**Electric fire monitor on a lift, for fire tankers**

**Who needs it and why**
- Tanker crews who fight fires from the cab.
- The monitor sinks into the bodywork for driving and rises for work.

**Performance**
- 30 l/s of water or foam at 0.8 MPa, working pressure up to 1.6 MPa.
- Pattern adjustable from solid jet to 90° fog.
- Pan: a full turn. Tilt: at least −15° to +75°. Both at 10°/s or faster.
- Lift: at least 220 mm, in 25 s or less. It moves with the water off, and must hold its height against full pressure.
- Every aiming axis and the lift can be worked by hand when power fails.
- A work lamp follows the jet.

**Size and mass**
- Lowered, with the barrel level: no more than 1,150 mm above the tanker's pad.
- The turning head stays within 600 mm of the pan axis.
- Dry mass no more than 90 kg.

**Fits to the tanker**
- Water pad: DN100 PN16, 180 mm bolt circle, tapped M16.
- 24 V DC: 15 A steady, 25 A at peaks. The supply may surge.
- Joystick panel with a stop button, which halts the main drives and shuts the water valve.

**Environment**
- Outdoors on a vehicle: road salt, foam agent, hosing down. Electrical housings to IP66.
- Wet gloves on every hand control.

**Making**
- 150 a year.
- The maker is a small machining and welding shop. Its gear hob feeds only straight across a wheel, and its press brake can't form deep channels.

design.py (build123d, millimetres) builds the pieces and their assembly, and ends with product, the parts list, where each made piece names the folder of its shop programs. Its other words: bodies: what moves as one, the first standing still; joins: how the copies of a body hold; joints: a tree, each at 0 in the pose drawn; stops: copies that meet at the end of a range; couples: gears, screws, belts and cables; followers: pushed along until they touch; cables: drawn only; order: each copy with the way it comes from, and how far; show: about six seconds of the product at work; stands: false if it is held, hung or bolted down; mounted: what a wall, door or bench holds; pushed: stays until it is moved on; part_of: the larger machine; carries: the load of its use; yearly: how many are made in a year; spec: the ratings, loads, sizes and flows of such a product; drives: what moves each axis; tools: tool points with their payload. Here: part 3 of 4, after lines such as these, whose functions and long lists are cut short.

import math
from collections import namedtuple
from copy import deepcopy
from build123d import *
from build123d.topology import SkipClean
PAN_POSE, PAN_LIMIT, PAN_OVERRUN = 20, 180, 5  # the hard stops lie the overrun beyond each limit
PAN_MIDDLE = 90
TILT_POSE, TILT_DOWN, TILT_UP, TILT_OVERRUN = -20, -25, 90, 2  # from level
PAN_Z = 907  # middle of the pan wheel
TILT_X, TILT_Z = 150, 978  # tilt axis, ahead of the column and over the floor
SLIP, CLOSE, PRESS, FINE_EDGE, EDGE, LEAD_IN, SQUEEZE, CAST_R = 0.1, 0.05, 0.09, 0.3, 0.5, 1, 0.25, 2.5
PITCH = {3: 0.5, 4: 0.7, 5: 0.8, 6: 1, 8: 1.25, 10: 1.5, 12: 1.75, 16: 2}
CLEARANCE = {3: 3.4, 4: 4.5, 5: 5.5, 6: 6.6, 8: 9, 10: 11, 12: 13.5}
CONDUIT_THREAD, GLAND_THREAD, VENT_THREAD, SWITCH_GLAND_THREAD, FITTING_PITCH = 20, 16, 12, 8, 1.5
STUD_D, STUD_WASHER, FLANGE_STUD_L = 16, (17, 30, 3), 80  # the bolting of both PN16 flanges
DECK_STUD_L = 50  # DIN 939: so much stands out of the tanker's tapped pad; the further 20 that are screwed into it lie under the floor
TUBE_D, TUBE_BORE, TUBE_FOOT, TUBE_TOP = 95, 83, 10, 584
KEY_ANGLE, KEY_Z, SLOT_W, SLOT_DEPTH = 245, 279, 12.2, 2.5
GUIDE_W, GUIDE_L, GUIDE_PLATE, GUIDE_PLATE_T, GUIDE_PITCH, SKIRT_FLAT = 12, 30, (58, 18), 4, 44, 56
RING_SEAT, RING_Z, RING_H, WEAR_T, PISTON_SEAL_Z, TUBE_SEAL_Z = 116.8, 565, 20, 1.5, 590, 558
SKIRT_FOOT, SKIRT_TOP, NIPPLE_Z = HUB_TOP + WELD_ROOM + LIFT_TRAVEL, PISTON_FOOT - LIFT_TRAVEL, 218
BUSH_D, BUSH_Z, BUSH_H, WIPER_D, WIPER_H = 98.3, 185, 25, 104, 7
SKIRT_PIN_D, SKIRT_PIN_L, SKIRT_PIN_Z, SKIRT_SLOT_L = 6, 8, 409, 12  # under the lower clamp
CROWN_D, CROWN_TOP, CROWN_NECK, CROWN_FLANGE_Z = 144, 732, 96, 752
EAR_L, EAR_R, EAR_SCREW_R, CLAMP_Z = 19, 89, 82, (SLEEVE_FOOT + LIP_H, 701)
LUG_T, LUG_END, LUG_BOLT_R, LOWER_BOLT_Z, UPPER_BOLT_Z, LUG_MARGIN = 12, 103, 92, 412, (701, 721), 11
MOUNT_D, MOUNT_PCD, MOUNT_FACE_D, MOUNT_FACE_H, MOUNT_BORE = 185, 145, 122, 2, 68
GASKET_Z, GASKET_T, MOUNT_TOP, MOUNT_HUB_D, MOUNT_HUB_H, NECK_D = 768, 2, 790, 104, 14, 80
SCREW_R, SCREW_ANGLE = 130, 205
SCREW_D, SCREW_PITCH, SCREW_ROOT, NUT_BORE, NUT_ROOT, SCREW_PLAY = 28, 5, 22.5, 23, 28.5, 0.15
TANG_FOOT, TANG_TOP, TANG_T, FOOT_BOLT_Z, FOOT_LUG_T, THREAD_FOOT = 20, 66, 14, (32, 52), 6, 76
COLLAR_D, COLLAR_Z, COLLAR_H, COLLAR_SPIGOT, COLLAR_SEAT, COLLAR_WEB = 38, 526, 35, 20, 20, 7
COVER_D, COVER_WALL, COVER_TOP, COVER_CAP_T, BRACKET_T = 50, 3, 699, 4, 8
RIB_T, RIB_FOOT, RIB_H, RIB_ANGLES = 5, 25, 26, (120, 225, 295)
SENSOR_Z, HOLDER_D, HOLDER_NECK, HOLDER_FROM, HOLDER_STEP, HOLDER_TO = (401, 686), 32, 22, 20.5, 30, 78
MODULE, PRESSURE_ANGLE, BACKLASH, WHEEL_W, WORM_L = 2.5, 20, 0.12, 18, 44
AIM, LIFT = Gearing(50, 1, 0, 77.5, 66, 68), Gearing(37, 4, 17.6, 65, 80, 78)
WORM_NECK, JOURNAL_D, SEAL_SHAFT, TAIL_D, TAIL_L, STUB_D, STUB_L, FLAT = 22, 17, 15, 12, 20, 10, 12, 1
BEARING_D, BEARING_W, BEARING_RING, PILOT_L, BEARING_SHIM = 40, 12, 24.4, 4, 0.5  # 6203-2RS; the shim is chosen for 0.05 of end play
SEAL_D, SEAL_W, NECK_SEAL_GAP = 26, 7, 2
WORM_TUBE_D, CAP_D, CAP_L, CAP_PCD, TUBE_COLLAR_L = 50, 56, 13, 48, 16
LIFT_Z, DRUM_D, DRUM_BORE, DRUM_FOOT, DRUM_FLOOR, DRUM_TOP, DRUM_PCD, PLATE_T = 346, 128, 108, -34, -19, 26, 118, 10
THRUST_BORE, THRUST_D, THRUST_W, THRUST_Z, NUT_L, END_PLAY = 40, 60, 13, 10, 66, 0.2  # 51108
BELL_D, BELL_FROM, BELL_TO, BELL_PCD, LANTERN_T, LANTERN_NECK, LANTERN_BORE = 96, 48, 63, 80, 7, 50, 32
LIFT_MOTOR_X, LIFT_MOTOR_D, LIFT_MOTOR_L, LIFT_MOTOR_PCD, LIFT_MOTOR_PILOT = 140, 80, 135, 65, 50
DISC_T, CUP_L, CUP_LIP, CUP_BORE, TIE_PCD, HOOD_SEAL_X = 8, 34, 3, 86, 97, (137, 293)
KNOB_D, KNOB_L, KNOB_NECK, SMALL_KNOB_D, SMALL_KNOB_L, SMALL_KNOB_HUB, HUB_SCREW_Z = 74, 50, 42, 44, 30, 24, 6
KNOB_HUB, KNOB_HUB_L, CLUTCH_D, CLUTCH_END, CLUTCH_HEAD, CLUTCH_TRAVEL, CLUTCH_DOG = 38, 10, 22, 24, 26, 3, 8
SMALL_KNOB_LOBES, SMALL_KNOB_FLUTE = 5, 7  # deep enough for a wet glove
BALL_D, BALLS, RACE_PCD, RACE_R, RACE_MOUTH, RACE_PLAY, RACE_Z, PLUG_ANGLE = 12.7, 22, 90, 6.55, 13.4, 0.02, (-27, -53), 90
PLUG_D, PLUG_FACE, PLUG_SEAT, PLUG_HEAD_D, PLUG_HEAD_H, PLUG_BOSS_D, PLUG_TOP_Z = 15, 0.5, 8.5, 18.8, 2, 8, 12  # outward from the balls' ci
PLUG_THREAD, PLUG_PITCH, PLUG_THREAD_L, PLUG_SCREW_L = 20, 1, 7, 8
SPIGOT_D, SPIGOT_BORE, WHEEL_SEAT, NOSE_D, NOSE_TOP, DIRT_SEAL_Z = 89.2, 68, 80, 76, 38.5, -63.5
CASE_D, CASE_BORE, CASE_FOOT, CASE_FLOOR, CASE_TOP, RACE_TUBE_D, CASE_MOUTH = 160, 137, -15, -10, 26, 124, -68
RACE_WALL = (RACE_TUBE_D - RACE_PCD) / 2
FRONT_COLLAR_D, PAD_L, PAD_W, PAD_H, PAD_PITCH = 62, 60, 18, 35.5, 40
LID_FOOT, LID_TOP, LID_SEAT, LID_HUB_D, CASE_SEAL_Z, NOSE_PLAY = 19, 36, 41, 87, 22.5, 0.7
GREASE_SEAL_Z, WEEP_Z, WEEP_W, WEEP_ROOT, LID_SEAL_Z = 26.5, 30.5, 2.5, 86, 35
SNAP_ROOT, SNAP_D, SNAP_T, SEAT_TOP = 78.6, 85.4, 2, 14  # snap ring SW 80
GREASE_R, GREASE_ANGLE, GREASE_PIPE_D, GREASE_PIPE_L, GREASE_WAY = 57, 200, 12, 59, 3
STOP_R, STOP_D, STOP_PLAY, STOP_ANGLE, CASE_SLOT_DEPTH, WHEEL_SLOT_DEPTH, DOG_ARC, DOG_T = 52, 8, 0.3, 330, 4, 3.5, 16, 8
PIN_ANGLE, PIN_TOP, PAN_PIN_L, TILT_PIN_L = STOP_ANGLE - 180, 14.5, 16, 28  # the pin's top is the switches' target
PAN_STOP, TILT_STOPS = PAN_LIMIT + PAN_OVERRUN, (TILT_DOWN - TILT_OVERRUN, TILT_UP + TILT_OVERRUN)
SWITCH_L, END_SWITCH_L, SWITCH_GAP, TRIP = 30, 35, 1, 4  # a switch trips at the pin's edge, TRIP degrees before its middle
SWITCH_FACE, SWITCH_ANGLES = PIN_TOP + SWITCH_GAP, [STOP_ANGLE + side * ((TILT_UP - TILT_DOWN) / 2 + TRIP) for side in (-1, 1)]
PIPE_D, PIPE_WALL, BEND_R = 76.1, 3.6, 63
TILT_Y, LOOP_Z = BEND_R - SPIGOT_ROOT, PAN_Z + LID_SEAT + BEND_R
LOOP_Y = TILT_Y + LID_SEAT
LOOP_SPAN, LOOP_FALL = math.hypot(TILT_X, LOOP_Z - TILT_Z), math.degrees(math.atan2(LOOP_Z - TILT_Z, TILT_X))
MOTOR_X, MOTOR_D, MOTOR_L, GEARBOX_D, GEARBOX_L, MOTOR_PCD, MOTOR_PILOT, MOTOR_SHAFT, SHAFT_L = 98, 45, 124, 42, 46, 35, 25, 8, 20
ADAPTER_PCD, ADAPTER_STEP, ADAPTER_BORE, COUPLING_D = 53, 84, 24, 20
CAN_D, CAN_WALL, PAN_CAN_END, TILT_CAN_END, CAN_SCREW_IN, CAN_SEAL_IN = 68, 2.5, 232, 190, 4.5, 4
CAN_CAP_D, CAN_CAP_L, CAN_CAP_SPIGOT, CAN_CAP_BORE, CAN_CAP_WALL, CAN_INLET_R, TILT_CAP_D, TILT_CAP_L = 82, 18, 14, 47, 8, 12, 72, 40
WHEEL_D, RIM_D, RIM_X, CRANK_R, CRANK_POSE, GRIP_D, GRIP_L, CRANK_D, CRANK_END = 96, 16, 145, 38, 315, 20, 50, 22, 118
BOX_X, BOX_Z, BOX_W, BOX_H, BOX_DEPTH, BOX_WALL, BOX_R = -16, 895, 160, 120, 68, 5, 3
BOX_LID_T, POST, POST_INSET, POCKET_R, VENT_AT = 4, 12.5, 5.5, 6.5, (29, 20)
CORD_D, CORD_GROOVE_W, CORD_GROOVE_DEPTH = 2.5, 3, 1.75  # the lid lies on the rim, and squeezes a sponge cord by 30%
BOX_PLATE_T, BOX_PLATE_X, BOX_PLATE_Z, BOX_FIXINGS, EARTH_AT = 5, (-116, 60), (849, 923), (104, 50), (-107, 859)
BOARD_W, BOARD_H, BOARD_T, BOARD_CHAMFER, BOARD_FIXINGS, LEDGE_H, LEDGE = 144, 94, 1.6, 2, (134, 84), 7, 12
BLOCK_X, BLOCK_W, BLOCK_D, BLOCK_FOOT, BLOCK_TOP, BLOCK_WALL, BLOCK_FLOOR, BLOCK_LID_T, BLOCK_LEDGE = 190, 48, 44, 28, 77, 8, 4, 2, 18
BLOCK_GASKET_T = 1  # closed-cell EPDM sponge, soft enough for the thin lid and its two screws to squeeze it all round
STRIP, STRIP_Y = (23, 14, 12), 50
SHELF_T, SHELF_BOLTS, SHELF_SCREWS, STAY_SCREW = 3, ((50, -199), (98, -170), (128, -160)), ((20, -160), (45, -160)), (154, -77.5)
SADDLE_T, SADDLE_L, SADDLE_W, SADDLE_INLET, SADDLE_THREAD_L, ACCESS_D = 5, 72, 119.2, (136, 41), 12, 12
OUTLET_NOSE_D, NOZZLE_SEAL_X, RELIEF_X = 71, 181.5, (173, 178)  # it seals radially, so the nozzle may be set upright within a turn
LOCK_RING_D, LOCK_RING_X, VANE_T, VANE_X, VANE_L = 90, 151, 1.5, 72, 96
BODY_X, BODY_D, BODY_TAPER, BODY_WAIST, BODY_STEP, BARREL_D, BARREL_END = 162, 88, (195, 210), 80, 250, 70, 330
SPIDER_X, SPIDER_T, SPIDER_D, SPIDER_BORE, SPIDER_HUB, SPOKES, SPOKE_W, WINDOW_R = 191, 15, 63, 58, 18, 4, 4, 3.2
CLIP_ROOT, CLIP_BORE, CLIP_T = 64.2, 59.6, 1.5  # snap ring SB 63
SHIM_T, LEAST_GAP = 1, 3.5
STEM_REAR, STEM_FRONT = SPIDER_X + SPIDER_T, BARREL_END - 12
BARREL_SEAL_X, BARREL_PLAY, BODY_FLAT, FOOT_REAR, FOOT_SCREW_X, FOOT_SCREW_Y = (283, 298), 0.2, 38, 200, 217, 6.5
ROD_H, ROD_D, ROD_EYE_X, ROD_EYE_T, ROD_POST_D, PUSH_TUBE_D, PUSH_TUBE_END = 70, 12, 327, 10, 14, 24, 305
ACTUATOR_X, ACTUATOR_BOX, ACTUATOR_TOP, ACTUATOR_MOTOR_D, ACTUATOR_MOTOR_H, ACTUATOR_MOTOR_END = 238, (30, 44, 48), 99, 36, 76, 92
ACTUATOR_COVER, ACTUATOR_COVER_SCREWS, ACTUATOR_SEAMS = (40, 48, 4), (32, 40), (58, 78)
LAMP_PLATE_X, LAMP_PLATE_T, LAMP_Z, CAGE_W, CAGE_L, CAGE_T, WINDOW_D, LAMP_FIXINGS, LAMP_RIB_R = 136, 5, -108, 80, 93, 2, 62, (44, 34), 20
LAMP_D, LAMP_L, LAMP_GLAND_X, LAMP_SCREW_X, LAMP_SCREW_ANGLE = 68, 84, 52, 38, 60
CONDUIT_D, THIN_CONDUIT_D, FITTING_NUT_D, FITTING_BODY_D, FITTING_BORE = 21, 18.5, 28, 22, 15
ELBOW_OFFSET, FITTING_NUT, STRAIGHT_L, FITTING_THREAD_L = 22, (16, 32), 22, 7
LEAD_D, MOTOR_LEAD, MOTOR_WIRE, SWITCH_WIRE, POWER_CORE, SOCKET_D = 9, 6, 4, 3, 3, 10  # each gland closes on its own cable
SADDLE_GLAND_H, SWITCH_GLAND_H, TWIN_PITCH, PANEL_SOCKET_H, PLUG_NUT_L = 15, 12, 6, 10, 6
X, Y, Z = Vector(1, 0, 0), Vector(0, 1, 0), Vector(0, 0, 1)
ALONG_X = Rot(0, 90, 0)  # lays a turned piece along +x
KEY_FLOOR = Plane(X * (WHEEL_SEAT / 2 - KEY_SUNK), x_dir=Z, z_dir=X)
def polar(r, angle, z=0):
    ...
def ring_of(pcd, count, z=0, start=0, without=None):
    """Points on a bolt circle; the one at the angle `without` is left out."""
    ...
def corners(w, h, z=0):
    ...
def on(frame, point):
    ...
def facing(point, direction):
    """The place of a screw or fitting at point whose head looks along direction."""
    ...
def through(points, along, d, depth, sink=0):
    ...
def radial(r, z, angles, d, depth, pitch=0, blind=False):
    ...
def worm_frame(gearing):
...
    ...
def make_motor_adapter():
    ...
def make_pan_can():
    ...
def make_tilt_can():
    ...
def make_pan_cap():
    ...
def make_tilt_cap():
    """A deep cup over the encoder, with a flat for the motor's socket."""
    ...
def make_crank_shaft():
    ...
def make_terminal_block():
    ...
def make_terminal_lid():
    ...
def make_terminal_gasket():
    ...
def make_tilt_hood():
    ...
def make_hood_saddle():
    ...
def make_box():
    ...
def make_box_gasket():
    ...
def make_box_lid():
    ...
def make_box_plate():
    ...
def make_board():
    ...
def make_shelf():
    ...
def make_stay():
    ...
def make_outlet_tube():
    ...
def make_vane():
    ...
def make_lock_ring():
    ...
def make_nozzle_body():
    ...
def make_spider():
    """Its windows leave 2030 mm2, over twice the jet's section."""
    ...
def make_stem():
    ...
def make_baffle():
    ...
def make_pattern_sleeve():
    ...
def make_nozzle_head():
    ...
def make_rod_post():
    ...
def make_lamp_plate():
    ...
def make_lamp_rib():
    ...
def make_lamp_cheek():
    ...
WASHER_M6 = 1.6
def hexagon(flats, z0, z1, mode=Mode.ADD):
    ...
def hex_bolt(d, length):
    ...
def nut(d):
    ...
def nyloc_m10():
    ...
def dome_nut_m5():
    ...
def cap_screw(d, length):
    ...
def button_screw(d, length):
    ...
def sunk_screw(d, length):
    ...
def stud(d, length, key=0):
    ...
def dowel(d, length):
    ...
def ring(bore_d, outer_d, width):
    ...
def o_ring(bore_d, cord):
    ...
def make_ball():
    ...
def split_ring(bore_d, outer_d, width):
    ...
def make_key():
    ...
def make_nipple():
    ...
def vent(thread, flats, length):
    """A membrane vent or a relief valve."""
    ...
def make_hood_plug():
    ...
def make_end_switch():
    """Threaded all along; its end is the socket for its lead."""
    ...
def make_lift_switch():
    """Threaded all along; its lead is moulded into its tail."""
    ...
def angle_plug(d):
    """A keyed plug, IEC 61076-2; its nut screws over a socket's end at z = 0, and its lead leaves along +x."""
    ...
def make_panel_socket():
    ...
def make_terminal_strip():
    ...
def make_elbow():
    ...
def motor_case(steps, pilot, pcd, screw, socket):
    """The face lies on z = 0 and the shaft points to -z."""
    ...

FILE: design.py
def make_gearmotor():
    return motor_case([(GEARBOX_D, 0, GEARBOX_L), (MOTOR_D, GEARBOX_L, MOTOR_L - 14), (GEARBOX_D - 6, MOTOR_L - 14, MOTOR_L)], MOTOR_PILOT, MOTOR_PCD, 4,
        GEARMOTOR_SOCKET)


def make_lift_motor():
    return motor_case([(LIFT_MOTOR_D, 0, LIFT_MOTOR_L - 6), (LIFT_MOTOR_D, LIFT_MOTOR_D - 12, LIFT_MOTOR_L - 6, LIFT_MOTOR_L)], LIFT_MOTOR_PILOT,
        LIFT_MOTOR_PCD, 5, LIFT_MOTOR_SOCKET)


def make_motor_shaft():
    with BuildPart() as part:
        turn((MOTOR_SHAFT, -SHAFT_L, 10))
        break_rims(EDGE, (MOTOR_SHAFT, -SHAFT_L))
        flat_on(MOTOR_SHAFT, -SHAFT_L, STUB_L - SHAFT_L)
    return part.part


def make_coupling():
    """Measured from the motor's face; both bores have a flat."""
    with BuildPart() as part:
        rear, front = -SHAFT_L - STUB_L, STUB_L - SHAFT_L
        turn((COUPLING_D, rear, front))
        for d, z0, z1 in ((STUB_D, rear, -SHAFT_L - 1.5), (MOTOR_SHAFT, -SHAFT_L - 0.5, front)):
            with BuildSketch(Plane.XY.offset(z0)):
                Circle(d / 2)
                split(bisect_by=Plane.YZ.offset(d / 2 - FLAT), keep=Keep.BOTTOM)
            extrude(amount=z1 - z0, mode=Mode.SUBTRACT)
        bore((STUB_D + 1, STUB_D - 3 * FLAT, rear, rear + 2), (MOTOR_SHAFT - 3 * FLAT, MOTOR_SHAFT + 1, front - 2, front))
        groove(COUPLING_D - 2, COUPLING_D, -SHAFT_L - 2, 2 - SHAFT_L)
    return part.part

def hub_bore(hub_d, depth=TAIL_L + 1):
    bore((TAIL_D, 0, depth), (TAIL_D + 2 * EDGE, TAIL_D, 0, EDGE))
    drill(radial(hub_d / 2, HUB_SCREW_Z, [0], 5, hub_d / 2 - 4))


def star_grip(d, length, neck_d, foot, lobes, flute):
    neck, crest = 0.44 * length, 0.56 * length
    turn((0.8 * d, d, neck, crest), (d, crest, length))
    fillet(edges().filter_by(GeomType.CIRCLE).sort_by(Axis.Z)[-1], 0.4 * length)
    with PolarLocations(0.75 * d - flute, lobes):
        Cylinder(d / 4, 3 * length, mode=Mode.SUBTRACT)
    turn((neck_d, foot, neck))


def make_tilt_knob():
    with BuildPart() as part:
        star_grip(SMALL_KNOB_D, SMALL_KNOB_L, SMALL_KNOB_HUB, 0, SMALL_KNOB_LOBES, SMALL_KNOB_FLUTE)
        hub_bore(SMALL_KNOB_HUB, SMALL_KNOB_L)
    return part.part


def clutch_dogs(z, play=0, mode=Mode.ADD):
    with BuildSketch(Plane.XY.offset(z)) as sketch:
        Circle(KNOB_HUB / 2 + play)
        Rectangle(2 * KNOB_HUB, CLUTCH_DOG + 2 * play, mode=Mode.INTERSECT)
    extrude(sketch.sketch, CLUTCH_TRAVEL - EDGE + 2 * play, mode=mode)


def make_knob_hub():
    with BuildPart() as part:
        turn((KNOB_HUB, 0, KNOB_HUB_L), (CLUTCH_D, KNOB_HUB_L, CLUTCH_END), (CLUTCH_HEAD, CLUTCH_END, CLUTCH_END + 3))
        clutch_dogs(KNOB_HUB_L)
        hub_bore(KNOB_HUB, KNOB_L)
    return part.part


def make_lift_knob():
    """It idles on its hub, held off by a spring of its own; pushed in, its slot takes the hub's dogs."""
    with BuildPart() as part:
        foot = KNOB_HUB_L + CLUTCH_TRAVEL
        star_grip(KNOB_D, KNOB_L, KNOB_NECK, foot, 7, 2.2)
        bore((CLUTCH_D + SLIP, foot, CLUTCH_END), (CLUTCH_HEAD + 2 * SLIP, CLUTCH_END, CLUTCH_END + 3 + CLUTCH_TRAVEL + SLIP), (TAIL_D, foot, KNOB_L))
        clutch_dogs(foot, 2 * SLIP, Mode.SUBTRACT)
    return part.part


def make_handwheel():
    with BuildPart() as part:
        rim_z, hub = RIM_X - CRANK_END, CRANK_D + 4
        with BuildSketch(Plane.XZ):
            with Locations((WHEEL_D / 2 - 8, rim_z)):
                RectangleRounded(16, RIM_D, 6)
            Polygon((0, 0), (hub / 2, 0), (hub / 2, 10), (hub - 4, rim_z - 9), (WHEEL_D / 2 - 10, rim_z - 5), (WHEEL_D / 2 - 10, rim_z + 3),
                (hub / 2, rim_z - 4), (0, rim_z - 4), align=None)
        revolve(axis=Axis.Z)
        with PolarLocations(hub, 3, CRANK_POSE + 60):
            Cylinder(7, 4 * rim_z, mode=Mode.SUBTRACT)
        grip = rim_z + RIM_D / 2 + 5
        turn((9, rim_z, grip), (GRIP_D - 4, GRIP_D, grip, grip + 16), (GRIP_D, grip + 16, grip + GRIP_L), at=Pos(polar(CRANK_R, CRANK_POSE)))
        hub_bore(hub)
    return part.part


def fitting_nut(z0, z1, at=Location()):
    with BuildSketch(at * Plane.XY.offset(z0).location) as sketch:
        RegularPolygon(FITTING_NUT_D / 2, 8)
    extrude(sketch.sketch, z1 - z0 - 3)
    turn((FITTING_NUT_D - 2.5, FITTING_NUT_D - 5, z1 - 3, z1), at=at)


def conduit_fitting(*branches, thread_l=FITTING_THREAD_L):
    """M20 x 1.5 on -z; straight, or with a branch toward each angle given."""
    with BuildPart() as part:
        turn((CONDUIT_THREAD, -thread_l, 0), (FITTING_BODY_D, 0, ELBOW_OFFSET if branches else STRAIGHT_L - 3))
        hexagon(FITTING_BODY_D + 1, 0, 4)
        places = [facing(Z * ELBOW_OFFSET, polar(1, angle)) for angle in branches]
        for at in places:
            turn((FITTING_BODY_D - 6, FITTING_BODY_D + 1, -13, -9), (FITTING_BODY_D + 1, -9, FITTING_NUT[0]), at=at)
            fitting_nut(*FITTING_NUT, at)
        if not branches:
            fitting_nut(6, STRAIGHT_L)
        for at in places:
            bore((FITTING_BORE, -FITTING_BORE / 2 - 0.5, FITTING_NUT[1]), at=at)
        bore((FITTING_BORE - 1, -thread_l, ELBOW_OFFSET))
    return part.part


def gland(thread, flats, cable, height=18):
    with BuildPart() as part:
        hexagon(flats, 0, 0.2 * height)
        hexagon(flats, height / 3, height - 4)
        turn((thread, -6, height / 3), (flats, flats - 5, height - 4, height))
        bore((cable, -6, height))
    return part.part


def saddle_gland(cable, *places):
    """It screws onto an elbow's thread; its seal has a hole for each cable."""
    with BuildPart() as part:
        hexagon(24, 0, SADDLE_THREAD_L - SADDLE_T + 1)
        turn((23, 0, SADDLE_GLAND_H - 4), (23, 17, SADDLE_GLAND_H - 4, SADDLE_GLAND_H))
        bore((CONDUIT_THREAD, 0, SADDLE_THREAD_L - SADDLE_T + 1))
        drill(through([Y * y for y in places], Z, cable, SADDLE_GLAND_H))
    return part.part


def lock_nut(d, flats):
    with BuildPart() as part:
        hexagon(flats, 0, 4)
        bore((d, 0, 4))
    return part.part


def make_actuator():
    with BuildPart() as part:
        with Locations((ACTUATOR_X, 0, ACTUATOR_TOP)):
            Box(*ACTUATOR_BOX, align=(Align.CENTER, Align.CENTER, Align.MAX))
        fillet(edges().filter_by(Axis.X), 3)
        with BuildSketch(Plane.XZ):
            rear, front = FOOT_REAR, BODY_STEP - 3
            Polygon((rear, BODY_FLAT), (front, BODY_FLAT), (front, ROD_H), (ACTUATOR_X - 14, ROD_H), (ACTUATOR_X - 14, BODY_FLAT + 6), (rear, BODY_FLAT + 6),
                align=None)
        extrude(amount=12, both=True)
        turn((PUSH_TUBE_D, ACTUATOR_X, PUSH_TUBE_END), at=Pos(0, 0, ROD_H) * ALONG_X)
        bore((ROD_D + SLIP, ACTUATOR_X + 20, PUSH_TUBE_END), at=Pos(0, 0, ROD_H) * ALONG_X)
        motor = facing((ACTUATOR_X, 0, ACTUATOR_MOTOR_H), -Y)
        turn((ACTUATOR_MOTOR_D - 8, 0, 26), (ACTUATOR_MOTOR_D + 2, 23, 45), (ACTUATOR_MOTOR_D, 45, ACTUATOR_MOTOR_END), at=motor)
        for seam in ACTUATOR_SEAMS:
            add(motor * tube(ACTUATOR_MOTOR_D + 2, 1.6, seam, seam + 1), mode=Mode.SUBTRACT)
        cover = Plane((ACTUATOR_X, -ACTUATOR_BOX[1] / 2, ACTUATOR_TOP - ACTUATOR_BOX[2] / 2), x_dir=X, z_dir=-Y)
        with BuildSketch(cover):
            RectangleRounded(*ACTUATOR_COVER[:2], 3)
        extrude(amount=ACTUATOR_COVER[2])
        with Locations(cover), Locations(*corners(*ACTUATOR_COVER_SCREWS, ACTUATOR_COVER[2])):
            add(button_screw(3, 3))
        bore((CONDUIT_THREAD, ACTUATOR_MOTOR_END - 10, ACTUATOR_MOTOR_END), (SOCKET_D, ACTUATOR_MOTOR_END - 16, ACTUATOR_MOTOR_END), at=motor)
        drill(through([on(ALONG_X, hole.at) for hole in FOOT_HOLES], Z, CLEARANCE[5], 6))
    return part.part


def make_actuator_rod():
    with BuildPart() as part:
        turn((ROD_D, ACTUATOR_X + 20, PUSH_TUBE_END + 6), (ROD_EYE_T - 2, PUSH_TUBE_END, ROD_EYE_X), at=Pos(0, 0, ROD_H) * ALONG_X)
        with Locations((ROD_EYE_X, 0, ROD_H)):
            Cylinder(ROD_POST_D / 2 + 1, ROD_EYE_T)
            Cylinder(3.1, ROD_EYE_T, mode=Mode.SUBTRACT)
    return part.part


def make_lamp():
    with BuildPart() as part:
        turn((LAMP_D - 4, LAMP_D, 0, 14), (LAMP_D, 14, LAMP_L - 14))
        with PolarLocations(LAMP_D / 2, 18, 10):
            with Locations((0, 0, 14)):
                Box(12, 5, LAMP_L, align=(Align.CENTER, Align.CENTER, Align.MIN), mode=Mode.SUBTRACT)
        turn((LAMP_D + 4, LAMP_L - 14, LAMP_L))
        bore((LAMP_D - 6, LAMP_L - 2, LAMP_L))
        turn((FITTING_BODY_D + 2, 0, LAMP_D / 2), at=facing(Z * LAMP_GLAND_X, X))
        drill(radial(LAMP_D / 2, LAMP_GLAND_X, [0], CONDUIT_THREAD, 10) + radial(LAMP_D / 2, LAMP_GLAND_X, [0], SOCKET_D, 16))
        drill(LAMP_SIDE_HOLES + [h._replace(d=6, depth=11) for h in CAGE_HOLES])
    return part.part



UPRIGHT, FLIP = Rot(90, 0, 0), Rot(180, 0, 0)
SCREW_AT = Pos(polar(SCREW_R, SCREW_ANGLE))
RADIAL, KEYED = Rot(0, 0, SCREW_ANGLE), Rot(0, 0, KEY_ANGLE)
DRIVE = SCREW_AT * Pos(0, 0, LIFT_Z)
HEAD = Rot(0, 0, PAN_POSE)
PAN = HEAD * Pos(0, 0, PAN_Z)
TILT = HEAD * Pos(TILT_X, TILT_Y, TILT_Z) * Rot(-90, 0, 0)
SWIVELS = (PAN, TILT)
WHEEL_PHASES = (PAN_MIDDLE, STOP_ANGLE + sum(TILT_STOPS) / 2 - TILT_POSE - PIN_ANGLE)  # at mid range the tilt pin stands in the middle of its slot
WHEELS = [swivel * Rot(0, 0, phase) for swivel, phase in zip(SWIVELS, WHEEL_PHASES)]
LOOP = HEAD * Pos(0, 0, LOOP_Z) * Rot(0, LOOP_FALL, 0)
BARREL = HEAD * Pos(TILT_X, 0, TILT_Z) * Rot(0, -TILT_POSE, 0)
NOZZLE = BARREL * ALONG_X
LAMP = BARREL * Pos(LAMP_PLATE_X + LAMP_PLATE_T, 0, LAMP_Z) * ALONG_X
BOX = HEAD * Pos(BOX_X, BOX_BACK, BOX_Z) * UPRIGHT
BOX_PLATE = HEAD * Pos(0, BOX_BACK + BOX_PLATE_T, 0) * UPRIGHT
BLOCK = HEAD * Pos(BLOCK_X, BLOCK_D / 2 - AIM.centres, PAN_Z) * UPRIGHT
SHELF = HEAD * Pos(0, 0, BOX_Z + BOX_H / 2)
HOOD = HEAD * Pos(0, TILT_Y, 0)
SADDLE = HEAD * Pos(SADDLE_X, TILT_Y, TILT_Z + AIM.centres + PAD_H + SADDLE_T) * FLIP
LIFT_WORM, PAN_WORM, TILT_WORM = DRIVE * worm_frame(LIFT), PAN * worm_frame(AIM), TILT * worm_frame(AIM)
WORMS = ((LIFT_WORM, LIFT, LIFT_MOTOR_X), (PAN_WORM, AIM, MOTOR_X), (TILT_WORM, AIM, MOTOR_X))
NUT_PHASE = SCREW_ANGLE + (LIFT_Z - SCREW_PITCH / 2) % SCREW_PITCH * 360 / SCREW_PITCH
ROTORS = [worm * Rot(0, 0, (90 - (phase - 270) * gearing.teeth / gearing.starts) % (360 / gearing.starts))
          for (worm, gearing, _), phase in zip(WORMS, (NUT_PHASE, *WHEEL_PHASES))]  # in mesh
TAILS = [rotor * FLIP * Pos(0, 0, gearing.rear + CAP_L + 1) for rotor, (_, gearing, _) in zip(ROTORS, WORMS)]
CRANK = ROTORS[1] * FLIP
CAPS = [worm * FLIP * Pos(0, 0, gearing.rear) for worm, gearing, _ in WORMS]
PAN_MOTOR, TILT_MOTOR = MOTORS = (PAN_WORM, TILT_WORM * Rot(0, 0, 90))
GEARMOTORS = (PAN_MOTOR * Pos(0, 0, MOTOR_X) * Rot(0, 0, -90), TILT_MOTOR * Pos(0, 0, MOTOR_X))  # each with its socket toward its cap's inlet
CANS = tuple(zip(MOTORS, (PAN_CAN_END, TILT_CAN_END)))
CLAMPS = [RADIAL * Pos(0, 0, z) for z in CLAMP_Z]
STUD_SEATS = [facing(p, side) for z, side in ((CROWN_FLANGE_Z, -Z), (MOUNT_TOP, Z)) for p in ring_of(MOUNT_PCD, 4, z, PAN_POSE)]
HOLDERS = [SCREW_AT * facing(Z * z, -X) for z in SENSOR_Z]


def seat(frame, hole, lift=0):
    """The place of what is screwed into a hole, lift above its mouth."""
    return frame * facing(hole.at - hole.along * lift, -hole.along)


def turned_to(frame, hole, branch, lift=0):
    """The place of an elbow in a hole, its branch toward a direction of the frame."""
    return frame * Plane(hole.at - hole.along * lift, x_dir=branch, z_dir=-hole.along).location


ELBOWS = [
    turned_to(LIFT_WORM, LIFT_HOOD_HOLE[0], -Z),
    turned_to(BOX, SWITCH_OUTLET, Y),
    turned_to(BOX, TILT_OUTLET, Z),
    turned_to(PAN_WORM * Pos(0, 0, PAN_CAN_END), PAN_CAP_HOLES[-1], polar(1, -30)),
    BARREL * Plane((ACTUATOR_X, -ACTUATOR_MOTOR_END, ACTUATOR_MOTOR_H), x_dir=-Z, z_dir=-Y).location,
    LAMP * Plane((LAMP_D / 2, 0, CAGE_T + LAMP_GLAND_X), x_dir=-Z, z_dir=X).location,
]
TEES = [holder * Pos(0, 0, HOLDER_TO) for holder in [SCREW_AT * Plane(Z * z, x_dir=Z, z_dir=-X).location for z in SENSOR_Z]]
STRAIGHTS = [seat(BOX, hole) for hole in (LIFT_OUTLET, PAN_OUTLET, LAMP_OUTLET, SPRAY_OUTLET)]
SADDLE_INLETS = [SADDLE * Pos(hole.at + Z * SADDLE_T) * Rot(0, 0, 180) for hole in SADDLE_HOLES[2:]]
LEAD_GLANDS = [seat(BOX, hole) for hole in LEAD_HOLES]
SADDLE_GLANDS = [SADDLE * Pos(hole.at) * FLIP for hole in SADDLE_HOLES[2:]]
SWITCH_GLANDS = [seat(BLOCK, hole) for hole in BLOCK_GLAND_HOLES]
PANEL_SOCKET = turned_to(TILT_MOTOR * Pos(0, 0, TILT_CAN_END), TILT_CAP_HOLES[-1], -Z)
MOTOR_PLUG = PANEL_SOCKET * Pos(0, 0, PANEL_SOCKET_H)
NIPPLES = [seat(KEYED, SKIRT_NIPPLE_HOLE[0]), seat(DRIVE, LIFT_NIPPLE_HOLE[0]), *[seat(swivel, CASE_NIPPLE_HOLE[0]) for swivel in SWIVELS],
           seat(PAN, LID_HOLES[-1], GREASE_PIPE_L), seat(TILT, CASE_WALL_HOLE[0])]
RELIEF_VALVES = [seat(PAN, CASE_WALL_HOLE[0]), seat(TILT, LID_HOLES[-1])]
END_SWITCHES = [swivel * Pos(spot + Z * SWITCH_FACE) for swivel in SWIVELS for spot in SWITCH_SPOTS]
SWITCH_PLUGS = [switch * Pos(0, 0, END_SWITCH_L) * Rot(0, 0, angle) for switch, angle in zip(END_SWITCHES, (-15, -30, 0, -45))]
PINS = [wheel * Pos(polar(STOP_R, PIN_ANGLE, PIN_TOP)) * FLIP for wheel in WHEELS]
NECK_SEALS = [worm * Pos(0, 0, gearing.front - PILOT_L - BEARING_W - NECK_SEAL_GAP - SEAL_W) for worm, gearing, _ in WORMS]
BEARINGS = [worm * Pos(0, 0, z) for worm, gearing, _ in WORMS for z in (PILOT_L - gearing.rear, gearing.front - PILOT_L - BEARING_W)]
THRUSTS = [DRIVE * side * Pos(0, 0, THRUST_Z) for side in (FLIP, Location())]
FILLINGS = [swivel * Plane(hole.at + hole.along * RACE_WALL, x_dir=Z.cross(hole.along), z_dir=-hole.along).location for swivel in SWIVELS for hole in PLUG_HOLES]
BALL_ANGLES = [360 * k / BALLS for k in reversed(range(BALLS))]  # from the filling hole, in the order of feeding

if __name__ == "__main__":
    foot_lug, clamp_half, cover_rib, sensor_holder = make_foot_lug(), make_clamp_half(), make_cover_rib(), make_sensor_holder()
    spigot, gear_case, aim_wheel, aim_worm, case_lid = make_spigot(), make_gear_case(), make_aim_wheel(), make_aim_worm(), make_case_lid()
    worm_cap, motor_adapter, vane, elbow, ball, key = make_worm_cap(), make_motor_adapter(), make_vane(), make_elbow(), make_ball(), make_key()
    gearmotor, motor_shaft, coupling, nipple = make_gearmotor(), make_motor_shaft(), make_coupling(), make_nipple()
    ball_plug, end_switch, lift_switch = make_ball_plug(), make_end_switch(), make_lift_switch()
    straight, bent, tee, lamp_cheek = conduit_fitting(), conduit_fitting(0), conduit_fitting(0, 180), make_lamp_cheek()
    assembly = Compound(children=[
        Location() * make_base_flange(),  # Base flange-1
        KEYED * make_inner_tube(),  # Inner tube-1
        *[RADIAL * Pos(0, y, 0) * UPRIGHT * foot_lug for y in (TANG_T / 2 + FOOT_LUG_T, -TANG_T / 2)],  # Foot lug
        *[Pos(h.at.X, h.at.Y, DECK_STUD_L) * stud(STUD_D, DECK_STUD_L) for h in BASE_HOLES],  # Deck stud
        *[Pos(h.at) * ring(*STUD_WASHER) for h in BASE_HOLES],  # Deck washer
        *[Pos(h.at + Z * STUD_WASHER[2]) * nut(STUD_D) for h in BASE_HOLES],  # Deck nut
        Location() * make_piston(),  # Piston-1
        Pos(0, 0, RING_Z) * split_ring(RING_SEAT, RING_SEAT + 2 * WEAR_T, RING_H),  # Guide ring-1
        Pos(0, 0, PISTON_SEAL_Z) * o_ring(75, 3.5),  # Piston seal-1
        Pos(0, 0, TUBE_SEAL_Z) * o_ring(94.5, 3),  # Tube seal-1
        SCREW_AT * RADIAL * make_lift_screw(),  # Lift screw-1
        *[RADIAL * facing((SCREW_R, TANG_T / 2 + FOOT_LUG_T, z), Y) * hex_bolt(10, 40) for z in FOOT_BOLT_Z],  # Foot bolt
        *[RADIAL * facing((SCREW_R, -TANG_T / 2 - FOOT_LUG_T, z), -Y) * nyloc_m10() for z in FOOT_BOLT_Z],  # Foot nut
        SCREW_AT * Pos(0, 0, COLLAR_Z) * make_stop_collar(),  # Stop collar-1
        SCREW_AT * Pos(0, 0, COLLAR_Z + COLLAR_SEAT + COLLAR_WEB) * cap_screw(8, 20),  # Collar screw-1

        Location() * make_sleeve(),  # Sleeve-1
        Location() * make_sleeve_crown(),  # Sleeve crown-1
        Location() * make_dip_tube(),  # Dip tube-1
        KEYED * make_guide_skirt(),  # Guide skirt-1
        Pos(0, 0, BUSH_Z) * split_ring(BUSH_D - 2 * WEAR_T, BUSH_D, BUSH_H),  # Guide bush-1
        Pos(0, 0, SKIRT_FOOT) * ring(TUBE_D - 0.4, WIPER_D + 0.2, WIPER_H),  # Wiper-1
        KEYED * Pos(SKIRT_FLAT, 0, KEY_Z) * ALONG_X * make_guide_key(),  # Guide key-1
        *[seat(KEYED, h, GUIDE_PLATE_T) * cap_screw(5, 10) for h in KEY_SCREW_HOLES],  # Key screw
        seat(Location(), SLEEVE_HOLES[0]) * button_screw(6, 5),  # Breather-1
        seat(Location(), SLEEVE_HOLES[1]) * button_screw(3, 6),  # Sleeve screw-1
        seat(Location(), SLEEVE_HOLES[2], -SLIP - SKIRT_PIN_L) * dowel(SKIRT_PIN_D, SKIRT_PIN_L),  # Skirt pin-1
        *[place * nipple for place in NIPPLES],  # Grease nipple
        *[clamp * Rot(0, 0, a) * clamp_half for clamp in CLAMPS for a in (0, 180)],  # Clamp half
        *[clamp * Rot(0, 0, 180) * seat(Location(), h) * cap_screw(6, 45) for clamp in CLAMPS for h in EAR_HOLES],  # Clamp screw
        *[seat(clamp, h._replace(at=Vector(h.at.X, -h.at.Y, h.at.Z))) * nut(6) for clamp in CLAMPS for h in EAR_HOLES],  # Clamp nut
        *[seat(KEYED, h) * cap_screw(6, 25) for h in SKIRT_SCREW_HOLES],  # Skirt screw
        RADIAL * Pos(0, -BRACKET_T / 2, 0) * UPRIGHT * make_lower_lug(),  # Lower lug-1
        RADIAL * Pos(0, -BRACKET_T / 2, 0) * UPRIGHT * make_upper_lug(),  # Upper lug-1

        DRIVE * make_lift_housing(),  # Lift housing-1
        DRIVE * make_housing_plate(),  # Housing plate-1
        *[DRIVE * facing(p + Z * (DRUM_FOOT - DRUM_TOP), -Z) * cap_screw(6, 70) for p in DRUM_SCREWS],  # Drum screw
        DRIVE * Rot(0, 0, NUT_PHASE) * make_wheel_nut(),  # Wheel nut-1
        *[place * ring(THRUST_BORE, THRUST_D - 1, THRUST_W - 4) for place in THRUSTS],  # Thrust race
        *[place * Pos(0, 0, THRUST_W - 4) * ring(THRUST_BORE + 2, THRUST_D, 4) for place in THRUSTS],  # Thrust seat
        SCREW_AT * make_cover_tube(),  # Cover tube-1
        SCREW_AT * Pos(0, 0, COVER_TOP) * make_cover_cap(),  # Cover cap-1
        *[DRIVE * Rot(0, 0, a) * Pos(0, RIB_T / 2, DRUM_TOP + PLATE_T) * UPRIGHT * cover_rib for a in RIB_ANGLES],  # Cover rib
        RADIAL * Pos(0, BRACKET_T / 2, 0) * UPRIGHT * make_lower_bracket(),  # Lower bracket-1
        RADIAL * Pos(0, BRACKET_T / 2, 0) * UPRIGHT * make_upper_bracket(),  # Upper bracket-1
        RADIAL * facing((LUG_BOLT_R, BRACKET_T / 2, LOWER_BOLT_Z), Y) * hex_bolt(12, 20),  # Lower bolt-1
        *[RADIAL * facing((LUG_BOLT_R, BRACKET_T / 2, z), Y) * hex_bolt(10, 20) for z in UPPER_BOLT_Z],  # Upper bolt
        *[holder * sensor_holder for holder in HOLDERS],  # Sensor holder
        *[holder * Pos(0, 0, HOLDER_FROM) * lift_switch for holder in HOLDERS],  # Lift switch
        *[holder * Pos(0, 0, HOLDER_STEP + 3) * ring(12, 17, 4) for holder in HOLDERS],  # Switch ring
        ROTORS[0] * make_lift_worm(),  # Lift worm-1
        LIFT_WORM * make_lift_lantern(),  # Lift lantern-1
        *[seat(DRIVE, h, LANTERN_T) * hex_bolt(6, 16) for h in BELL_HOLES],  # Lantern bolt
        LIFT_WORM * Pos(0, 0, LIFT_MOTOR_X) * make_lift_motor(),  # Lift motor-1
        ROTORS[0] * Pos(0, 0, LIFT_MOTOR_X) * motor_shaft,  # Lift motor shaft-1
        *[LIFT_WORM * facing(p, -Z) * hex_bolt(5, 16) for p in ring_of(LIFT_MOTOR_PCD, 4, LIFT_MOTOR_X - DISC_T)],  # Lift motor bolt
        LIFT_WORM * make_lift_hood(),  # Lift hood-1
        LIFT_WORM * make_hood_end(),  # Hood end-1
        *[LIFT_WORM * Pos(0, 0, x) * o_ring(105, 2) for x in HOOD_SEAL_X],  # Hood seal
        *[LIFT_WORM * facing(p, -Z) * stud(5, 180) for p in ring_of(TIE_PCD, 4, LIFT_MOTOR_X - DISC_T - 5, 45)],  # Tie rod
        *[LIFT_WORM * facing(p, -Z) * dome_nut_m5() for p in ring_of(TIE_PCD, 4, LIFT_MOTOR_X - DISC_T, 45)],  # Tie nut
        TAILS[0] * make_knob_hub(),  # Knob hub-1
        TAILS[0] * make_lift_knob(),  # Lift knob-1
        TAILS[0] * facing((TAIL_D / 2 - FLAT + 12, 0, HUB_SCREW_Z), X) * stud(5, 12, 2.5),  # Knob screw-1

        *[place * ring(JOURNAL_D, BEARING_RING, BEARING_W) for place in BEARINGS],  # Bearing inner
        *[place * ring(BEARING_RING + 0.4, BEARING_D, BEARING_W) for place in BEARINGS],  # Bearing outer
        *[place * Pos(0, 0, BEARING_W) * ring(JOURNAL_D + SLIP, 24, BEARING_SHIM) for place in BEARINGS[::2]],  # Bearing shim
        *[place * ring(WORM_NECK - 0.4, BEARING_D + 0.2, SEAL_W) for place in NECK_SEALS],  # Neck seal
        *[cap * worm_cap for cap in CAPS],  # Worm cap
        *[cap * Pos(0, 0, -1) * ring(SEAL_SHAFT - 0.4, SEAL_D + 0.2, SEAL_W) for cap in CAPS],  # Shaft seal
        *[seat(cap, h) * cap_screw(4, 20) for cap in CAPS for h in CAP_HOLES],  # Cap screw
        *[rotor * Pos(0, 0, face) * coupling for rotor, (_, _, face) in zip(ROTORS, WORMS)],  # Coupling

        Pos(0, 0, GASKET_Z - SQUEEZE) * make_flange_gasket(),  # Flange gasket-1
        Location() * make_monitor_flange(),  # Monitor flange-1
        *[Pos(p) * stud(STUD_D, FLANGE_STUD_L) for p in ring_of(MOUNT_PCD, 4, CROWN_TOP + EDGE + FLANGE_STUD_L, PAN_POSE)],  # Flange stud
        *[face * ring(*STUD_WASHER) for face in STUD_SEATS],  # Flange washer
        *[face * Pos(0, 0, STUD_WASHER[2]) * nut(STUD_D) for face in STUD_SEATS],  # Flange nut
        *[wheel * spigot for wheel in WHEELS],  # Spigot
        *[swivel * Pos(0, 0, DIRT_SEAL_Z) * o_ring(84.5, 3) for swivel in SWIVELS],  # Dirt seal
        *[wheel * KEY_FLOOR.location * key for wheel in WHEELS],  # Wheel key
        *[wheel * aim_wheel for wheel in WHEELS],  # Aim wheel
        *[wheel * Pos(0, 0, WHEEL_W / 2) * split_ring(SNAP_ROOT, SNAP_D, SNAP_T) for wheel in WHEELS],  # Snap ring
        PINS[0] * dowel(STOP_D, PAN_PIN_L),  # Pan pin-1
        PINS[1] * dowel(STOP_D, TILT_PIN_L),  # Tilt pin-1

        PAN * Pos(0, 0, CASE_FLOOR - CASE_SLOT_DEPTH) * make_stop_dog(),  # Stop dog-1
        PAN * gear_case,  # Pan case-1
        TILT * gear_case,  # Tilt case-1
        *[swivel * Rot(0, 0, a) * Pos(h.at + h.along * RACE_WALL) * ball for swivel in SWIVELS for h in PLUG_HOLES for a in BALL_ANGLES],  # Ball
        *[place * ball_plug for place in FILLINGS],  # Ball plug
        *[place * Pos(0, 0, PLUG_TOP_Z + PLUG_SCREW_L) * stud(PLUG_THREAD, PLUG_SCREW_L, 10) for place in FILLINGS],  # Plug screw
        *[rotor * aim_worm for rotor in ROTORS[1:]],  # Aim worm
        *[swivel * case_lid for swivel in SWIVELS],  # Case lid
        *[swivel * Pos(0, 0, LID_SEAL_Z) * o_ring(75, 3.5) for swivel in SWIVELS],  # Swivel seal
        *[swivel * Pos(0, 0, GREASE_SEAL_Z) * o_ring(75, 2) for swivel in SWIVELS],  # Grease seal
        *[swivel * Pos(0, 0, CASE_SEAL_Z) * o_ring(133, 2) for swivel in SWIVELS],  # Case seal
        *[swivel * Pos(p + Z * LID_TOP) * cap_screw(6, 20) for swivel in SWIVELS for p in LID_BOLTS],  # Lid bolt
        *[place * end_switch for place in END_SWITCHES],  # End switch
        *[place * Pos(0, 0, LID_TOP - SWITCH_FACE) * lock_nut(8, 13) for place in END_SWITCHES],  # Switch nut
        *[place * angle_plug(8) for place in SWITCH_PLUGS],  # Switch plug
        *[place * vent(6, 8, 5) for place in RELIEF_VALVES],  # Relief valve
        seat(PAN, LID_HOLES[-1]) * make_grease_pipe(),  # Grease pipe-1
        PAN * Pos(0, 0, LID_SEAT) * Rot(0, 0, 90) * elbow,  # Elbow-1
        LOOP * Pos(0, BEND_R, 0) * Rot(-90, 0, 0) * make_long_pipe(),  # Long pipe-1
        LOOP * Pos(0, LOOP_Y, 0) * Rot(-90, 0, 0) * elbow,  # Elbow-2
        LOOP * Pos(BEND_R, LOOP_Y + BEND_R, 0) * ALONG_X * make_short_pipe(),  # Short pipe-1
        LOOP * Pos(LOOP_SPAN, LOOP_Y, 0) * Rot(-90, 0, 180) * elbow,  # Elbow-3

        *[motor * motor_adapter for motor in MOTORS],  # Motor adapter
        *[seat(motor, h) * cap_screw(4, 40) for motor in MOTORS for h in ADAPTER_HOLES[:4]],  # Adapter screw
        *[place * gearmotor for place in GEARMOTORS],  # Gearmotor
        *[rotor * Pos(0, 0, MOTOR_X) * motor_shaft for rotor in ROTORS[1:]],  # Gearmotor shaft
        *[motor * facing(p, -Z) * cap_screw(4, 12) for motor in MOTORS for p in ring_of(MOTOR_PCD, 4, MOTOR_SCREW_X)],  # Gearmotor screw
        PAN_MOTOR * make_pan_can(),  # Pan can-1
        TILT_MOTOR * make_tilt_can(),  # Tilt can-1
        PAN_MOTOR * Pos(0, 0, PAN_CAN_END) * make_pan_cap(),  # Pan cap-1
        TILT_MOTOR * Pos(0, 0, TILT_CAN_END) * make_tilt_cap(),  # Tilt cap-1
        *[worm * Pos(0, 0, z) * o_ring(59.5, 2) for worm, end in CANS for z in (MOTOR_X - CAN_SEAL_IN, end - CAN_CAP_SPIGOT + CAN_SEAL_IN)],  # Can seal
        *[seat(worm, h) * button_screw(3, 6) for worm, end in CANS for h in can_holes(end)],  # Can screw
        PANEL_SOCKET * make_panel_socket(),  # Panel socket-1
        MOTOR_PLUG * angle_plug(12),  # Motor plug-1
        CRANK * make_crank_shaft(),  # Crank shaft-1
        CRANK * Pos(0, 0, CRANK_END) * make_handwheel(),  # Handwheel-1
        TAILS[2] * make_tilt_knob(),  # Tilt knob-1
        *[hub * facing((TAIL_D / 2 - FLAT + 6, 0, HUB_SCREW_Z), X) * stud(5, 6, 2.5) for hub in (TAILS[1], CRANK * Pos(0, 0, CRANK_END), TAILS[2])],  # Hub screw
        BLOCK * make_terminal_block(),  # Terminal block-1
        seat(BLOCK, STRIP_HOLE[0]) * make_terminal_strip(),  # Terminal strip-1
        seat(BLOCK, STRIP_HOLE[0], STRIP[2]) * button_screw(3, 16),  # Strip screw-1
        BLOCK * Pos(0, 0, BLOCK_D - SQUEEZE) * make_terminal_gasket(),  # Terminal gasket-1
        BLOCK * Pos(0, 0, BLOCK_D + BLOCK_GASKET_T) * make_terminal_lid(),  # Terminal lid-1
        *[seat(BLOCK, h, BLOCK_GASKET_T + BLOCK_LID_T) * button_screw(3, 8) for h in BLOCK_HOLES[:2]],  # Terminal screw
        *[place * gland(SWITCH_GLAND_THREAD, 11, SWITCH_WIRE, SWITCH_GLAND_H) for place in SWITCH_GLANDS],  # Switch gland
        SADDLE * make_hood_saddle(),  # Hood saddle-1
        HOOD * make_tilt_hood(),  # Tilt hood-1
        *[seat(TILT, h, SADDLE_T) * cap_screw(6, 16) for h in PAD_HOLES],  # Saddle bolt
        *[seat(HOOD, h) * make_hood_plug() for h in ACCESS_HOLES],  # Hood plug

        BOX_PLATE * make_box_plate(),  # Box plate-1
        *[seat(PAN, h, BOX_PLATE_T) * sunk_screw(6, 14) for h in PAD_HOLES],  # Plate screw
        seat(BOX_PLATE, BOX_PLATE_HOLES[4]) * button_screw(5, 6),  # Earth screw-1
        BOX * make_box(),  # Box-1
        *[seat(BOX, h) * button_screw(5, 10) for h in BOX_FLOOR_HOLES],  # Box screw
        BOX * Pos(0, 0, BOX_WALL + LEDGE_H) * make_board(),  # Board-1
        *[seat(BOX, h, BOARD_T) * button_screw(3, 6) for h in LEDGE_HOLES],  # Board screw
        BOX * Pos(0, 0, BOX_DEPTH - CORD_GROOVE_DEPTH + CORD_D / 2) * make_box_gasket(),  # Box gasket-1
        BOX * Pos(0, 0, BOX_DEPTH) * make_box_lid(),  # Box lid-1
        *[seat(BOX, h, BOX_LID_T) * sunk_screw(4, 12) for h in BOX_RIM_HOLES],  # Box lid screw
        SHELF * make_shelf(),  # Shelf-1
        SHELF * Pos(0, 0, SHELF_T) * make_stay(),  # Stay-1
        *[SHELF * Pos(*p, z) * button_screw(4, 8) for p, z in (*[(p, SHELF_T) for p in SHELF_SCREWS], (STAY_SCREW, 2 * SHELF_T))],  # Shelf screw
        *[SHELF * Pos(*p, 0) * FLIP * hex_bolt(5, 12) for p in SHELF_BOLTS],  # Stay bolt
        *[SHELF * Pos(*p, 2 * SHELF_T) * nut(5) for p in SHELF_BOLTS],  # Stay nut
        *[place * gland(GLAND_THREAD, 19, LEAD_D) for place in LEAD_GLANDS],  # Lead gland
        seat(BOX, VENT_HOLE[0]) * vent(VENT_THREAD, 17, FITTING_THREAD_L),  # Box vent-1
        *[place * straight for place in STRAIGHTS],  # Conduit gland
        *[place * conduit_fitting(0, thread_l=SADDLE_THREAD_L) for place in SADDLE_INLETS],  # Saddle elbow
        SADDLE_GLANDS[0] * saddle_gland(MOTOR_LEAD, 0),  # Saddle gland-1
        SADDLE_GLANDS[1] * saddle_gland(SWITCH_WIRE, -TWIN_PITCH / 2, TWIN_PITCH / 2),  # Twin gland-1
        *[place * bent for place in ELBOWS],  # Conduit elbow
        *[place * tee for place in TEES],  # Conduit tee

        BARREL * Pos(0, BEND_R, 0) * UPRIGHT * elbow,  # Elbow-4
        NOZZLE * make_outlet_tube(),  # Outlet tube-1
        BARREL * Pos(VANE_X, 0, -VANE_T / 2) * vane,  # Vane-1
        BARREL * Pos(VANE_X + VANE_L, VANE_T / 2, 0) * UPRIGHT * Rot(0, 0, 180) * vane,  # Vane-2
        NOZZLE * make_lock_ring(),  # Lock ring-1
        NOZZLE * Pos(0, 0, NOZZLE_SEAL_X) * o_ring(70, 3),  # Nozzle seal-1
        NOZZLE * make_nozzle_body(),  # Nozzle body-1
        NOZZLE * Pos(0, 0, SPIDER_X) * make_spider(),  # Spider-1
        NOZZLE * Pos(0, 0, SPIDER_X - CLIP_T) * split_ring(CLIP_BORE, CLIP_ROOT, CLIP_T),  # Spider clip-1
        NOZZLE * make_stem(),  # Stem-1
        NOZZLE * Pos(0, 0, SPIDER_X) * FLIP * nyloc_m10(),  # Stem nut-1
        NOZZLE * Pos(0, 0, STEM_FRONT) * ring(10.1, 16, SHIM_T),  # Flow shim-1
        NOZZLE * make_baffle(),  # Baffle-1
        *[NOZZLE * Pos(0, 0, x) * o_ring(64.5, 3) for x in BARREL_SEAL_X],  # Barrel seal
        NOZZLE * make_pattern_sleeve(),  # Pattern sleeve-1
        NOZZLE * make_nozzle_head(),  # Nozzle head-1
        *[seat(NOZZLE, h) * button_screw(4, 14) for h in HEAD_HOLES[:3]],  # Head screw
        BARREL * make_actuator(),  # Actuator-1
        BARREL * make_actuator_rod(),  # Actuator rod-1
        *[seat(NOZZLE, h, 6) * cap_screw(5, 12) for h in FOOT_HOLES],  # Actuator screw
        BARREL * Pos(ROD_EYE_X, 0, 0) * make_rod_post(),  # Rod post-1
        BARREL * Pos(ROD_EYE_X, 0, ROD_H + ROD_EYE_T / 2) * ring(6.4, 12, WASHER_M6),  # Rod washer-1
        BARREL * Pos(ROD_EYE_X, 0, ROD_H + ROD_EYE_T / 2 + WASHER_M6) * cap_screw(6, 30),  # Rod screw-1
        BARREL * Plane(X * LAMP_PLATE_X, x_dir=Y, z_dir=X).location * make_lamp_plate(),  # Lamp plate-1
        BARREL * Pos(0, LAMP_PLATE_T / 2, 0) * UPRIGHT * make_lamp_rib(),  # Lamp rib-1
        *[LAMP * Rot(0, 0, a) * lamp_cheek for a in (0, 180)],  # Lamp cheek
        LAMP * Pos(0, 0, CAGE_T) * make_lamp(),  # Lamp-1
        *[seat(LAMP * Pos(0, 0, CAGE_T), h) * button_screw(4, 6) for h in LAMP_SIDE_HOLES],  # Lamp side screw
        *[seat(LAMP, h, LAMP_PLATE_T) * ring(6.4, 12, WASHER_M6) for h in CAGE_HOLES],  # Lamp washer
        *[seat(LAMP, h, LAMP_PLATE_T + WASHER_M6) * cap_screw(6, 16) for h in CAGE_HOLES],  # Lamp screw
    ])

STAINLESS, STEEL, ALUMINIUM, SHEET, CASTING = "stainless steel 304", "mild steel S235", "aluminium 6061-T6", "aluminium 5052-H32", "aluminium A356"
BRONZE, ACETAL, WORM_STEEL, EPDM = "phosphor bronze", "acetal (POM)", "case-hardening steel 16MnCr5", "rubber EPDM"
BLACK, RED, BRIGHT, BLACK_PLASTIC, RED_PLASTIC = "#1e2126 paint", "#c4161f paint", "stainless steel", "#1b1c1f plastic", "#b9222a plastic"


def copies(name, count, first=1):
    return [f"{name}-{k}" for k in range(first, first + count)]


def one(*names):
    return [f"{name}-1" for name in names]


def thread(male, d, pitch, start, end):
    return {"male": male, "d": d, "pitch": pitch, "from": list(Vector(start)), "to": list(Vector(end))}


def made(material, finish, *names):
    return {name: {"folder": name.lower().replace(" ", "_"), "material": material, "finish": finish} for name in names}


def bought(name, finish=BRIGHT, material=STAINLESS, grams=None, threads=None, **more):
    return {"bought": name, "finish": finish, "material": material, **({"grams": grams} if grams else {}), **({"threads": threads} if threads else {}), **more}


def seal(name):
    return bought(name, "black rubber", "rubber NBR")


def fitting(name, grams, finish=BLACK_PLASTIC, material="PA6", d=CONDUIT_THREAD, length=FITTING_THREAD_L, pitch=FITTING_PITCH, more=()):
    return bought(name, finish, material, grams, [thread(True, d, pitch, Z * 0, Z * -length), *more])


def female_gland(name):
    return bought(name, "nickel", "brass C360", 22, [thread(False, CONDUIT_THREAD, FITTING_PITCH, Z * 0, Z * (SADDLE_THREAD_L - SADDLE_T + 1))])


def lead_plug(name, d, grams):
    return bought(name, BLACK_PLASTIC, "TPU", grams, [thread(False, d, 1, Z * -PLUG_NUT_L, Z * 0)])


def hand_drive(name, grams, hub_d, finish=BLACK_PLASTIC, material="PA6-GF30"):
    return bought(name, finish, material, grams, [thread(False, 5, PITCH[5], (hub_d / 2, 0, HUB_SCREW_Z), (TAIL_D / 2, 0, HUB_SCREW_Z))])


def face_threads(spots, d, depth):
    return [thread(False, d, PITCH[d], p, p + Z * depth) for p in spots]


GEARMOTOR = "DC gear motor 42 mm, 24 V 35 W, 61:1, 1.8 N m at 102 rpm, with Hall encoder and keyed socket"
LIFT_MOTOR = "permanent-magnet DC motor 80 mm, 24 V 100 W, 0.64 N m at 1500 rpm, with keyed socket"
ACTUATOR = "linear actuator 24 V 12 W, 400 N, stroke 20, self-locking, with end switches and keyed socket"
SAFETY_KNOB = "safety star knob 75 with push-to-engage dog clutch, bore 12 through"
THRUST_BEARING = "stainless thrust ball bearing S51108, 40 x 60 x 13"

pieces = {
    **made(STAINLESS, BLACK, "Base flange", "Inner tube", "Foot lug", "Sleeve", "Sleeve crown"),
    **made(STAINLESS, BRIGHT, "Piston", "Dip tube", "Lift screw", "Stop dog", "Vane", "Lock ring", "Spider", "Stem", "Baffle"),
    **made(STAINLESS, RED, "Monitor flange", "Spigot", "Case lid", "Long pipe", "Short pipe", "Grease pipe", "Outlet tube", "Lamp plate", "Lamp rib"),
    **made(STEEL, BLACK, "Clamp half", "Lower lug", "Upper lug", "Housing plate", "Cover tube", "Cover cap", "Cover rib", "Lower bracket", "Upper bracket",
        "Sensor holder", "Crank shaft", "Box plate"),
    **made(STEEL, "zinc steel", "Stop collar"),
    **made(ALUMINIUM, BLACK, "Guide skirt", "Worm cap", "Lift lantern", "Lift hood", "Hood end", "Motor adapter", "Pan can", "Tilt can", "Pan cap", "Tilt cap",
           "Terminal block", "Box", "Nozzle body", "Nozzle head", "Rod post"),
    **made(ALUMINIUM, "aluminium", "Pattern sleeve", "Ball plug"),
    **made(SHEET, BLACK, "Terminal lid", "Hood saddle", "Tilt hood", "Box lid", "Shelf", "Stay", "Lamp cheek"),
    **made(CASTING, BLACK, "Lift housing"),
    "Pan case": {"folder": "gear_case", "material": CASTING, "finish": RED},
    "Tilt case": {"folder": "gear_case", "material": CASTING, "finish": BLACK},
    **made(BRONZE, "bronze", "Wheel nut", "Guide key"),
    **made(WORM_STEEL, "steel", "Lift worm", "Aim worm"),
    **made(EPDM, "black rubber", "Flange gasket"),
    **made("foam", "black rubber", "Terminal gasket"),
    **made("FR4", "green plastic", "Board"),
    **{name: bought(size) for name, size in {
        "Deck washer": "ISO7089 M16", "Deck nut": "ISO4032 M16", "Foot bolt": "ISO4017 M10x40", "Foot nut": "ISO7040 M10", "Collar screw": "ISO4762 M8x20",
        "Clamp screw": "ISO4762 M6x45", "Clamp nut": "ISO4032 M6", "Drum screw": "ISO4762 M6x70", "Lower bolt": "ISO4017 M12x20",
            "Upper bolt": "ISO4017 M10x20",
        "Lantern bolt": "ISO4017 M6x16", "Lift motor bolt": "ISO4017 M5x16", "Tie rod": "ROD M5x180", "Tie nut": "DIN1587 M5", "Knob screw": "ISO4026 M5x12",
        "Cap screw": "ISO4762 M4x20", "Flange stud": "ROD M16x80", "Flange washer": "ISO7089 M16", "Flange nut": "ISO4032 M16", "Lid bolt": "ISO4762 M6x20",
        "Adapter screw": "ISO4762 M4x40", "Gearmotor screw": "ISO4762 M4x12", "Can screw": "ISO7380 M3x6", "Hub screw": "ISO4026 M5x6",
            "Key screw": "ISO4762 M5x10",
        "Terminal screw": "ISO7380 M3x8", "Saddle bolt": "ISO4762 M6x16", "Plate screw": "ISO10642 M6x14", "Earth screw": "ISO7380 M5x6",
            "Box screw": "ISO7380 M5x10",
        "Board screw": "ISO7380 M3x6", "Box lid screw": "ISO10642 M4x12", "Shelf screw": "ISO7380 M4x8", "Stay bolt": "ISO4017 M5x12", "Stay nut": "ISO4032 M5",
        "Stem nut": "ISO7040 M10", "Rod washer": "ISO7089 M6", "Head screw": "ISO7380 M4x14", "Actuator screw": "ISO4762 M5x12",
        "Rod screw": "ISO4762 M6x30", "Sleeve screw": "ISO7380 M3x6", "Lamp side screw": "ISO7380 M4x6", "Skirt pin": "ISO2338 6x8",
        "Strip screw": "ISO7380 M3x16"}.items()},
    "Deck stud": bought("stud DIN 939 M16 x 50, 70 over all", grams=100, threads=[thread(True, STUD_D, PITCH[STUD_D], Z * 0, Z * -DECK_STUD_L)], hosted=True),
    "Skirt screw": bought("ISO4762 M6x25", "blackened steel", "stainless steel 316"),
    "Plug screw": bought("flat-point set screw M20 x 1 x 8", threads=[thread(True, PLUG_THREAD, PLUG_PITCH, Z * 0, Z * -PLUG_SCREW_L)]),
    "Aim wheel": bought("throated worm wheel ZA, module 2.5, 50 teeth, right hand, for a worm of 30; bored, keywayed and slotted to order", "bronze", BRONZE),
    "Box gasket": bought("closed-cell EPDM sponge cord 2.5, joined to a ring 495 long", "black rubber", "foam"),
    "Lamp washer": bought("ISO7089 M6", "blackened steel"),
    "Lamp screw": bought("ISO4762 M6x16", "blackened steel"),
    "Pan pin": bought("ISO2338 8x16", "steel", "steel C45"),
    "Tilt pin": bought("ISO2338 8x28", "steel", "steel C45"),
    "Bearing shim": bought("shim ring DIN 988, 17 x 24 x 0.5", "steel", "spring steel"),
    "Guide ring": bought("guide strip 1.5 x 20, cut to length for bore 120", "white plastic", ACETAL, flexible=True),
    "Guide bush": bought("guide strip 1.5 x 25, cut to length for rod 95", "white plastic", ACETAL, flexible=True),
    "Flow shim": bought("shim ring DIN 988, 10 x 16 x 1"),
    "Ball": bought("bearing ball 12.7, polyamide-imide", "#8a7a3a plastic", "PAI plastic", 1.5),  # gentle on the anodised races
    "Bearing inner": {"bought": "BEARING 6203"},
    "Bearing outer": {"bought": "BEARING 6203"},
    "Thrust race": bought(THRUST_BEARING, BRIGHT, "stainless steel 420", 75),
    "Thrust seat": bought(THRUST_BEARING, BRIGHT, "stainless steel 420", 45),
    "Piston seal": seal("ORING 75x3.5"),
    "Tube seal": seal("ORING 94.5x3"),
    "Dirt seal": seal("ORING 84.5x3"),
    "Swivel seal": seal("ORING 75x3.5"),
    "Grease seal": seal("ORING 75x2"),
    "Nozzle seal": seal("ORING 70x3"),
    "Case seal": seal("ORING 133x2"),
    "Hood seal": seal("ORING 105x2"),
    "Can seal": seal("ORING 59.5x2"),
    "Barrel seal": seal("ORING 64.5x3"),
    "Shaft seal": seal("rotary shaft seal 15 x 26 x 7"),
    "Neck seal": seal("rotary shaft seal 22 x 40 x 7"),
    "Hood plug": bought("blanking plug for a 12 mm hole", "black rubber", EPDM),
    "Wiper": seal("metal-cased rod wiper 95 x 104 x 7"),
    "Snap ring": bought("snap ring SW 80 for shafts", "blackened steel", "spring steel", flexible=True),
    "Spider clip": bought("snap ring SB 63 for bores", BRIGHT, "stainless spring steel 301", flexible=True),
    "Switch nut": bought("ISO4035 M8x1"),
    "Switch ring": bought("slotted ring nut M12 x 1", "nickel", "brass C360", 4, [thread(False, 12, 1, Z * 0, Z * 4)]),
    "Wheel key": bought("parallel key DIN 6885-3, 6 x 4 x 14"),
    "Breather": bought("sintered breather plug M6", grams=2, threads=[thread(True, 6, PITCH[6], Z * 0, Z * -5)]),
    "Grease nipple": bought("grease nipple DIN 71412 A M6", grams=3, threads=[thread(True, 6, PITCH[6], Z * 0, Z * -5)]),
    "Relief valve": fitting("grease relief valve M6, 0.3 bar", 3, BRIGHT, STAINLESS, 6, 5, PITCH[6]),
    "Elbow": bought("butt-weld elbow 90 deg, 76.1 x 3.6, EN 10253 type 2D", RED),
    "Lift motor": bought(LIFT_MOTOR, "blackened steel", STEEL, 2500, face_threads(ring_of(LIFT_MOTOR_PCD, 4), 5, 9)),
    "Lift motor shaft": bought(LIFT_MOTOR, "steel", STEEL, 12),
    "Gearmotor": bought(GEARMOTOR, "zinc steel", STEEL, 650, face_threads(ring_of(MOTOR_PCD, 4), 4, 7)),
    "Gearmotor shaft": bought(GEARMOTOR, "steel", STEEL, 12),
